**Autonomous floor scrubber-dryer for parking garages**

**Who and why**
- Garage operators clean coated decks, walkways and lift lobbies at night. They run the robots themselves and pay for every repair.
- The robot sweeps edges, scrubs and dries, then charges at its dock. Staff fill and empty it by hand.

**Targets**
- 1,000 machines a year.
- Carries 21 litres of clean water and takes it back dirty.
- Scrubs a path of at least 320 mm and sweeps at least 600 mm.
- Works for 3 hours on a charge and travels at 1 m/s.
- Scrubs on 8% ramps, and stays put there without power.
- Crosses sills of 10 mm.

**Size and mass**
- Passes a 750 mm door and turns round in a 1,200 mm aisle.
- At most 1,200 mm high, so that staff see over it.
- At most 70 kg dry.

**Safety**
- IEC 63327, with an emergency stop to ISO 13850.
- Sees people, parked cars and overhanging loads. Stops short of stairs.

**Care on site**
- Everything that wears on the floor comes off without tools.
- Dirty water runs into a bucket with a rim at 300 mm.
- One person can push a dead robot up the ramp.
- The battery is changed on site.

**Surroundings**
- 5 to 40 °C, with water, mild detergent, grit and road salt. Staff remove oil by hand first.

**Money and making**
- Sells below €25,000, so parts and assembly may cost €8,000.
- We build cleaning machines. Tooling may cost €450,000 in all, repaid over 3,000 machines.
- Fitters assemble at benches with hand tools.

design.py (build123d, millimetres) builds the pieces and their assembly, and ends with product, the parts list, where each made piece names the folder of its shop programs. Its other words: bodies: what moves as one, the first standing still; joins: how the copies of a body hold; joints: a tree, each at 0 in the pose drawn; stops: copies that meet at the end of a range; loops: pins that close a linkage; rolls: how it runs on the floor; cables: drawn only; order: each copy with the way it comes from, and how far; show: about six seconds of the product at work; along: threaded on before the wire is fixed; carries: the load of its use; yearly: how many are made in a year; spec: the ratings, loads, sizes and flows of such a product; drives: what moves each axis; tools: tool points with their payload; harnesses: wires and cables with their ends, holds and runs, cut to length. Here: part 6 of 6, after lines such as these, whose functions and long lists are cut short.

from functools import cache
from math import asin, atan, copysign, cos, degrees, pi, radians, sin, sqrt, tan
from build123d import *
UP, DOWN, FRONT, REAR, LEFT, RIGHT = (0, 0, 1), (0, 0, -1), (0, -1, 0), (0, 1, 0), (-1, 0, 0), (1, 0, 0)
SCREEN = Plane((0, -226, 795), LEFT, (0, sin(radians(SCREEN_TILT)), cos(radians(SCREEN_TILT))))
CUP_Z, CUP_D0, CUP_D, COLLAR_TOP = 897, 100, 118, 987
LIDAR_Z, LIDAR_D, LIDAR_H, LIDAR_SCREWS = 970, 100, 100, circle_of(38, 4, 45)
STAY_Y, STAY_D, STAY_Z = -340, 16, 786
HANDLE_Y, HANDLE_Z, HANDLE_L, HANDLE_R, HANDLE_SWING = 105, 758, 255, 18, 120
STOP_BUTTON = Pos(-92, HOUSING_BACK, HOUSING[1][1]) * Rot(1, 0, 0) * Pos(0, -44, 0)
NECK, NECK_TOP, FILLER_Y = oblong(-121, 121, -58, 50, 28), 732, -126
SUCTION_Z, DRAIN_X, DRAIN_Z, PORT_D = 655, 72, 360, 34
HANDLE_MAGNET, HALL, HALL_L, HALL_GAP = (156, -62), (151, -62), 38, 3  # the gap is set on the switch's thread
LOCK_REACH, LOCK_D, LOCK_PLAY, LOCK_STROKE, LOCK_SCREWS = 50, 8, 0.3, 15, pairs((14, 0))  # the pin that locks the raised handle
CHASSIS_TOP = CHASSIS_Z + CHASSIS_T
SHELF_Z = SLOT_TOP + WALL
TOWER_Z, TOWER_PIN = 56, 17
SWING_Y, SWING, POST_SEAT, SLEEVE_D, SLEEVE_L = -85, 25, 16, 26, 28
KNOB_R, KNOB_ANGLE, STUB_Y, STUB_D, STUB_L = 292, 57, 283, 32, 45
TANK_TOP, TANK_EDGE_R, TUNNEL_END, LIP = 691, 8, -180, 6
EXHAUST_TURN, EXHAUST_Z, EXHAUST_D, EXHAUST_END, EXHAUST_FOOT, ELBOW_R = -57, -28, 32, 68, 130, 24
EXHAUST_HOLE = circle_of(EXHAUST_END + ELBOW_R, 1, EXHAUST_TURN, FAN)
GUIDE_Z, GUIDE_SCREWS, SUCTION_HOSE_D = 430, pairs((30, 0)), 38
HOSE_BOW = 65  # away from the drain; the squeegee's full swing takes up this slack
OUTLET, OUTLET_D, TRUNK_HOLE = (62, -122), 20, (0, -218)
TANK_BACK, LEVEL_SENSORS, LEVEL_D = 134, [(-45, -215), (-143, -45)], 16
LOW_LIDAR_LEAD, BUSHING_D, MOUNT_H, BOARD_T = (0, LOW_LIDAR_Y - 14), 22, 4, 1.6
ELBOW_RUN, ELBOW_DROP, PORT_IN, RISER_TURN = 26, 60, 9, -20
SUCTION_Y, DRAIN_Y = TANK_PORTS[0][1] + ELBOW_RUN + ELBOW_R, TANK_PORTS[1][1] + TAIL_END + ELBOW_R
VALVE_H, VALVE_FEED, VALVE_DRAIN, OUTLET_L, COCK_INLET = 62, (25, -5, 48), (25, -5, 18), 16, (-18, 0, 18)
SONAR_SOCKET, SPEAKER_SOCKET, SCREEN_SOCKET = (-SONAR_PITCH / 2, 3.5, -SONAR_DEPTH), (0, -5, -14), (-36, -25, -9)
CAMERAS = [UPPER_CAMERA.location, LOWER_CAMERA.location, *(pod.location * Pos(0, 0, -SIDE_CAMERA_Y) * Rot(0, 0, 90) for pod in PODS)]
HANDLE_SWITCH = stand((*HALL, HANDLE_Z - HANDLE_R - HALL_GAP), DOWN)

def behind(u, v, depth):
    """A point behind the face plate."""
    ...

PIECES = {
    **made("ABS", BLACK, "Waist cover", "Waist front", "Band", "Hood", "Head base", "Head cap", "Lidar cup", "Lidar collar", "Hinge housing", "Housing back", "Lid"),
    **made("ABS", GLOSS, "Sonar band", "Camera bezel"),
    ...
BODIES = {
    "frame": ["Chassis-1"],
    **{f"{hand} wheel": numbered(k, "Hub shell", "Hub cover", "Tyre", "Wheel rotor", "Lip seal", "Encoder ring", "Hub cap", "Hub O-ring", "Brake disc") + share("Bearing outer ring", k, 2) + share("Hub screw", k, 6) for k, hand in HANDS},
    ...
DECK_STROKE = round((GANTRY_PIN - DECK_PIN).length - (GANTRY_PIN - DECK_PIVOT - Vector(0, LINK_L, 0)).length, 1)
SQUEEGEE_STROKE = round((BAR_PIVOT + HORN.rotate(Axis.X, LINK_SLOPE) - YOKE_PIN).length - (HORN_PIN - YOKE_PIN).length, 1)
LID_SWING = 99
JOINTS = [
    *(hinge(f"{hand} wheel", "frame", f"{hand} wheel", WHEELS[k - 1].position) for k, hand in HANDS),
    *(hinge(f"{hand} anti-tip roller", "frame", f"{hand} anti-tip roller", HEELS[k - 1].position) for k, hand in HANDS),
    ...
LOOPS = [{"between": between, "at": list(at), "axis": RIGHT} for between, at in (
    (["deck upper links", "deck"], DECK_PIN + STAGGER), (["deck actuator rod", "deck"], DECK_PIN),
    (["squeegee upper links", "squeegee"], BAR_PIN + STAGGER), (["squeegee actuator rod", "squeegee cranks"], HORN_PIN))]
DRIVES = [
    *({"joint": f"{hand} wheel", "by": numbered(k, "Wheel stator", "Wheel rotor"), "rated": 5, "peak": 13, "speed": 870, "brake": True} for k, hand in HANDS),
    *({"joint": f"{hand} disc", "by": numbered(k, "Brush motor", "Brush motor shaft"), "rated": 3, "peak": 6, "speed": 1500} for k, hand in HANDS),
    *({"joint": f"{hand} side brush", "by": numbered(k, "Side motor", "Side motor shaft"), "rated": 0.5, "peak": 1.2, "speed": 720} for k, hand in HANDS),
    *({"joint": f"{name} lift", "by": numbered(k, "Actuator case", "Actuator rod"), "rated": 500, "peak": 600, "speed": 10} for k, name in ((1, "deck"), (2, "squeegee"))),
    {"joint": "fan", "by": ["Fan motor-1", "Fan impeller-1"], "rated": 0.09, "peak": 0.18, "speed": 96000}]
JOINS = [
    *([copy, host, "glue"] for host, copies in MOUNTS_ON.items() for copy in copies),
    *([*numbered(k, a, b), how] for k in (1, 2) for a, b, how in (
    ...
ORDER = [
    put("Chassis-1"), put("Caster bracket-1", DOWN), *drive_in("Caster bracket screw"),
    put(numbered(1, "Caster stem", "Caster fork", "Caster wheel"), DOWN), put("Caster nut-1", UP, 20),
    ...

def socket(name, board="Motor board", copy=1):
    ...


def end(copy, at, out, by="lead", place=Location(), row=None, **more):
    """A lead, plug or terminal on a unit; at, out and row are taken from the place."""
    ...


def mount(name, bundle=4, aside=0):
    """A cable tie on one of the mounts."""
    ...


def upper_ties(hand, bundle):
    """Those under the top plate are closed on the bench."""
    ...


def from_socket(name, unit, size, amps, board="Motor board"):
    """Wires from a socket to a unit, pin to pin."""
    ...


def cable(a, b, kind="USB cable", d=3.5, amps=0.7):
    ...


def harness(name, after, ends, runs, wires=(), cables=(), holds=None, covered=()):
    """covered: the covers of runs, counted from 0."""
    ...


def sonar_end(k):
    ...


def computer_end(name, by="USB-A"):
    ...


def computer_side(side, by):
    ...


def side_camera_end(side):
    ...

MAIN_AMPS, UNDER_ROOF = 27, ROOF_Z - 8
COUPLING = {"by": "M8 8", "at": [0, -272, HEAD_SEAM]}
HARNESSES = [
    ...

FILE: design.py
    harness("Planar lidar", "@face", {"lidar": end("Planar lidar-1", (*LOW_LIDAR_LEAD, SHELF_Z), UP), "port": computer_side(1, "USB-A")},
            [["lidar", (-25, -297, 348), (-85, -300, 358), "tie", behind(-124, 78, 20), "port"]], cables=[cable("lidar", "port")], holds={"tie": mount("lidar low", 3.5)}),
    *(harness(f"Camera {name}", "Computer-1", {"camera": end(f"Depth camera-{k}", (0, 0, 0), DOWN, "USB-C", CAMERAS[k - 1], RIGHT, exit=list(-Plane(CAMERAS[k - 1]).y_dir)), "port": computer_end(name)},
              [["camera", *points, "port"]], cables=[cable("camera", "port")]) for k, name, points in ((1, "upper", [behind(16, 225, 30)]), (2, "lower", []))),
    harness("Screen", "@face", {"screen": end("Touchscreen-1", SCREEN_SOCKET, DOWN, "USB-C", SCREEN.location, RIGHT), "port": computer_end("screen")},
            [["screen", (36, -280, 722), behind(36, 240, 24), "port"]], cables=[cable("screen", "port")]),
    harness("Top lidar", "Head cap-1",
            {"lidar": end("Top lidar-1", (0, STAY_Y, LIDAR_Z), DOWN), "coupling": {**COUPLING, "out": list(FRONT), "mates": "Lidar feed.coupling", "fitted_in_place": True}},
            [["lidar", (0, STAY_Y, CUP_Z), (0, STAY_Y, STAY_Z), (0, STAY_Y + 8, 762), "coupling"]], cables=[cable("lidar", "coupling", "Cat6", 4.5, 0.5)]),
    harness("Lidar feed", "@face", {"coupling": {**COUPLING, "out": list(REAR), "mates": "Top lidar.coupling"}, "port": computer_end("lidar", "RJ45")},
            [["coupling", (-26, -212, 750), (-52, -240, 742), (-46, -288, 716), "port"]], cables=[cable("coupling", "port", "Cat6", 4.5, 0.5)]),
    harness("Upper left", "@top plate",
            {"camera": side_camera_end(-1), "button": end("Stop button-1", (0, 0, -24), DOWN, "spade 2.8", STOP_BUTTON, REAR, pitch=5), "sonar": sonar_end(4), "port": computer_end("left"),
             **{name: end(f"Level sensor-{k}", (0, -12, 5), FRONT, place=Pos(*LEVEL_SENSORS[k - 1], TANK_TOP), row=RIGHT) for k, name in ((1, "clean"), (2, "dirty"))},
             **{name: socket(name, "Power board") for name in ("stop", "head sonar", "clean level", "recovery level")}},
            [["camera", (-152, 160, 752), (-100, 160, 752), "tab"], ["button", (-86, 146, 738), "tab"], ["tab", (-12, 138, 752), (-7, 114, 735), (-9, 103, 708), (-40, 80, UNDER_ROOF), "rear"],
             ["rear", (-124, 48, UNDER_ROOF), (-127, -40, UNDER_ROOF), "middle", "front"], ["dirty", (-125, -85, UNDER_ROOF - 3), "middle"], ["front", (-100, -292, 690), "high"],
             ["clean", (-62, -272, 697), (-92, -306, 670), "high"], ["sonar", (-20, -312, 738), (-52, -300, 712), (-88, -310, 672), "high"], ["high", behind(-75, 192, 18), "port"], ["high", "halfway", "low"],
             *(["low", behind(x, v, 36), name] for name, x, v in (("stop", -86, 18), ("head sonar", -76, 30), ("clean level", -66, 35), ("recovery level", -56, 40)))],
            [*from_socket("stop", "button", "AWG22", 0.15, "Power board"),
             *(wire for name, unit in (("head sonar", "sonar"), ("clean level", "clean"), ("recovery level", "dirty")) for wire in from_socket(name, unit, "AWG26", 0.05, "Power board"))],
            [cable("camera", "port")], upper_ties("left", 6), {3: "ties"}),
    harness("Upper right", "@top plate",
            {"camera": side_camera_end(1), "port": computer_end("right"), "switch": end("Handle switch-1", (-4, 0, HALL_L - 3), LEFT, place=HANDLE_SWITCH, row=REAR), "handle": socket("handle", "Power board")},
            [["camera", (152, 160, 752), "tab", (12, 138, 752), (7, 114, 735), (9, 103, 708), (40, 80, UNDER_ROOF), "rear", (124, 48, UNDER_ROOF), (127, -40, UNDER_ROOF), "middle", "front", (100, -292, 690), "high"],
             ["switch", (118, -88, UNDER_ROOF), "middle"], ["high", behind(75, 192, 18), "port"], ["high", "halfway", "low", behind(76, 30, 36), "handle"]],
            from_socket("handle", "switch", "AWG26", 0.05, "Power board"), [cable("camera", "port")], upper_ties("right", 4.5))]


def scrubbing(turns):
    return {"left disc": 360 * turns, "right disc": -360 * turns, "left side brush": 180 * turns, "right side brush": -180 * turns, "fan": 1440 * turns}


product = {
    "name": "Autonomous floor scrubber robot (LionsBot R3 Scrub Pro with 3D lidar)",
    "yearly": 1000,
    "pieces": PIECES,
    "bodies": BODIES,
    "joins": JOINS,
    "joints": JOINTS,
    "loops": LOOPS,
    "drives": DRIVES,
    "stops": [{"joint": "squeegee swing", "at": SWING, "between": ["Yoke-1", "Swing stop-1"]},
              {"joint": "squeegee swing", "at": -SWING, "between": ["Yoke-1", "Swing stop-2"]},
              {"joint": "handle", "at": 0, "between": ["Handle bottom-1", "Rubber buffer-1"]},
              {"joint": "handle", "at": HANDLE_SWING, "between": ["Handle top-1", "Handle stop-1"]},
              {"joint": "lid", "at": 0, "between": ["Lid gasket-1", "Recovery tank-1"]},
              {"joint": "lid", "at": LID_SWING, "between": ["Lid-1", "Hinge housing-1"]}],
    "rolls": {"along": FRONT, "wheels": [["left wheel", "Tyre-1"], ["right wheel", "Tyre-2"], ["caster wheel", "Caster wheel-1"]]},
    # Rails, all from the 25.6 V battery, whose BMS the main switch turns on and off (Main switch):
    #   VM, 27 A on a ramp: main outlet, 30 A fuse, contactor, motor board (Main, Fuse link). The controller reads VM, and closes the contactor once it is precharged.
    #   +24V, 3 A: logic outlet, motor board, power board, with the CAN bus (Logic feed, Trunk). Each board makes its 5 V (1 A) and 3.3 V.
    #   +12V for the strip, 2 A, and +5V_EYES, 1 A: power board (Light strip, Eye). Charging, 20 A: dock contacts, ideal diode and 25 A fuse, BMS (Dock, Charge).
    # On VM, each behind its fuse: VW, 15 A, wheel driver, to the hub motors with their Hall sensors, encoders and brakes (Driver supply, Driver bus, Wheel, Brake);
    #   VF, 10 A, fan (Main); VL and VR, 6.3 A, disc brushes (Disc), these three with a MOSFET and a shunt; VA, 3 A, valve (Main), side brushes (Corner) and pump (Pump).
    #   Current-limited H-bridges drive both actuators, and read their potentiometers (Deck lift, Squeegee lift).
    # The stop button has two channels (Upper left, Trunk): STOP feeds the contactor's coil and the precharge (Main), ENABLE the wheel driver (Driver bus).
    #   Either one takes the torque off the wheels and the current off the brakes, which close by their springs.
    # Inputs of the motor board: sonars and bumper switches (Corner, Front sonar, Bumper). Of the power board: drop sensors (Drop), head sonar, levels, handle switch (Upper left, Upper right).
    # On the computer, 2 A (Computer): four cameras, screen and planar lidar by USB, the top lidar by Ethernet with power.
    "cables": [{"d": 38, "finish": "black rubber", "through": [  # the suction hose
        ["squeegee", [0, SWING_Y + STUB_Y, TOWER_Z + STUB_L], UP], ["frame", [-HOSE_BOW, SWING_Y + STUB_Y, (TOWER_Z + STUB_L + GUIDE_Z) / 2], UP],
        ["frame", [0, SUCTION_Y, GUIDE_Z], UP], ["frame", [0, SUCTION_Y, SUCTION_Z - ELBOW_DROP], UP]]}],
    "harnesses": HARNESSES,
    "order": ORDER,
    "carries": [{"on": ["Clean tank-1"], "newtons": 210}, {"on": ["Recovery tank-1"], "newtons": 240}],  # in use, one tank fills as the other empties
    # Mean draw while scrubbing: fan 180 W, discs 80 under 70 N, wheels 55, brakes 20, side brushes 12, water and contactor 13, electronics 65. The 1331 Wh last 3.1 h.
    "spec": {"grams": 60000, "volts": 25.6, "watts": 425, "run_hours": 3, "flows": [
        {"of": "air", "bar": 0.1, "in": [0, SUCTION_Y, SUCTION_Z - ELBOW_DROP + 3], "out": [*EXHAUST_HOLE[0], EXHAUST_FOOT + 3], "bore": 20},  # below the room's pressure
        {"of": "water", "bar": 0.04, "in": [0, FILLER_Y, NECK_TOP - 3], "out": [OUTLET[0] + 22, OUTLET[1] + VALVE_FEED[1], CHASSIS_TOP + VALVE_FEED[2]], "bore": 2.5}]},
    "tools": [{"on": "Recovery tank-1", "at": [0, 20, 505], "payload_kg": 24}],
    "show": [{"move": {"handle lock": LOCK_STROKE}, "seconds": 0.2},
             {"move": {"handle": HANDLE_SWING, "deck lift": DECK_STROKE, "squeegee lift": SQUEEGEE_STROKE}, "seconds": 0.9},
             {"move": {"lid": 90, "handle lock": 0}, "seconds": 0.6},
             {"move": {"lid": 0, "handle lock": LOCK_STROKE}, "seconds": 0.6},
             {"move": {"handle": 0, "deck lift": 0, "squeegee lift": 0, **scrubbing(1)}, "seconds": 0.9},
             {"move": {"handle lock": 0}, "seconds": 0.2},
             {"light": True, "seconds": 0.2},
             {"move": {"roll": 250, "squeegee swing": 20, **scrubbing(4)}, "seconds": 1.2, "steady": True},
             {"move": {"roll": 500, "squeegee swing": -20, **scrubbing(7)}, "seconds": 1.2, "steady": True},
             {"move": {"roll": 670, "squeegee swing": 0, **scrubbing(9)}, "seconds": 0.8, "steady": True}]}
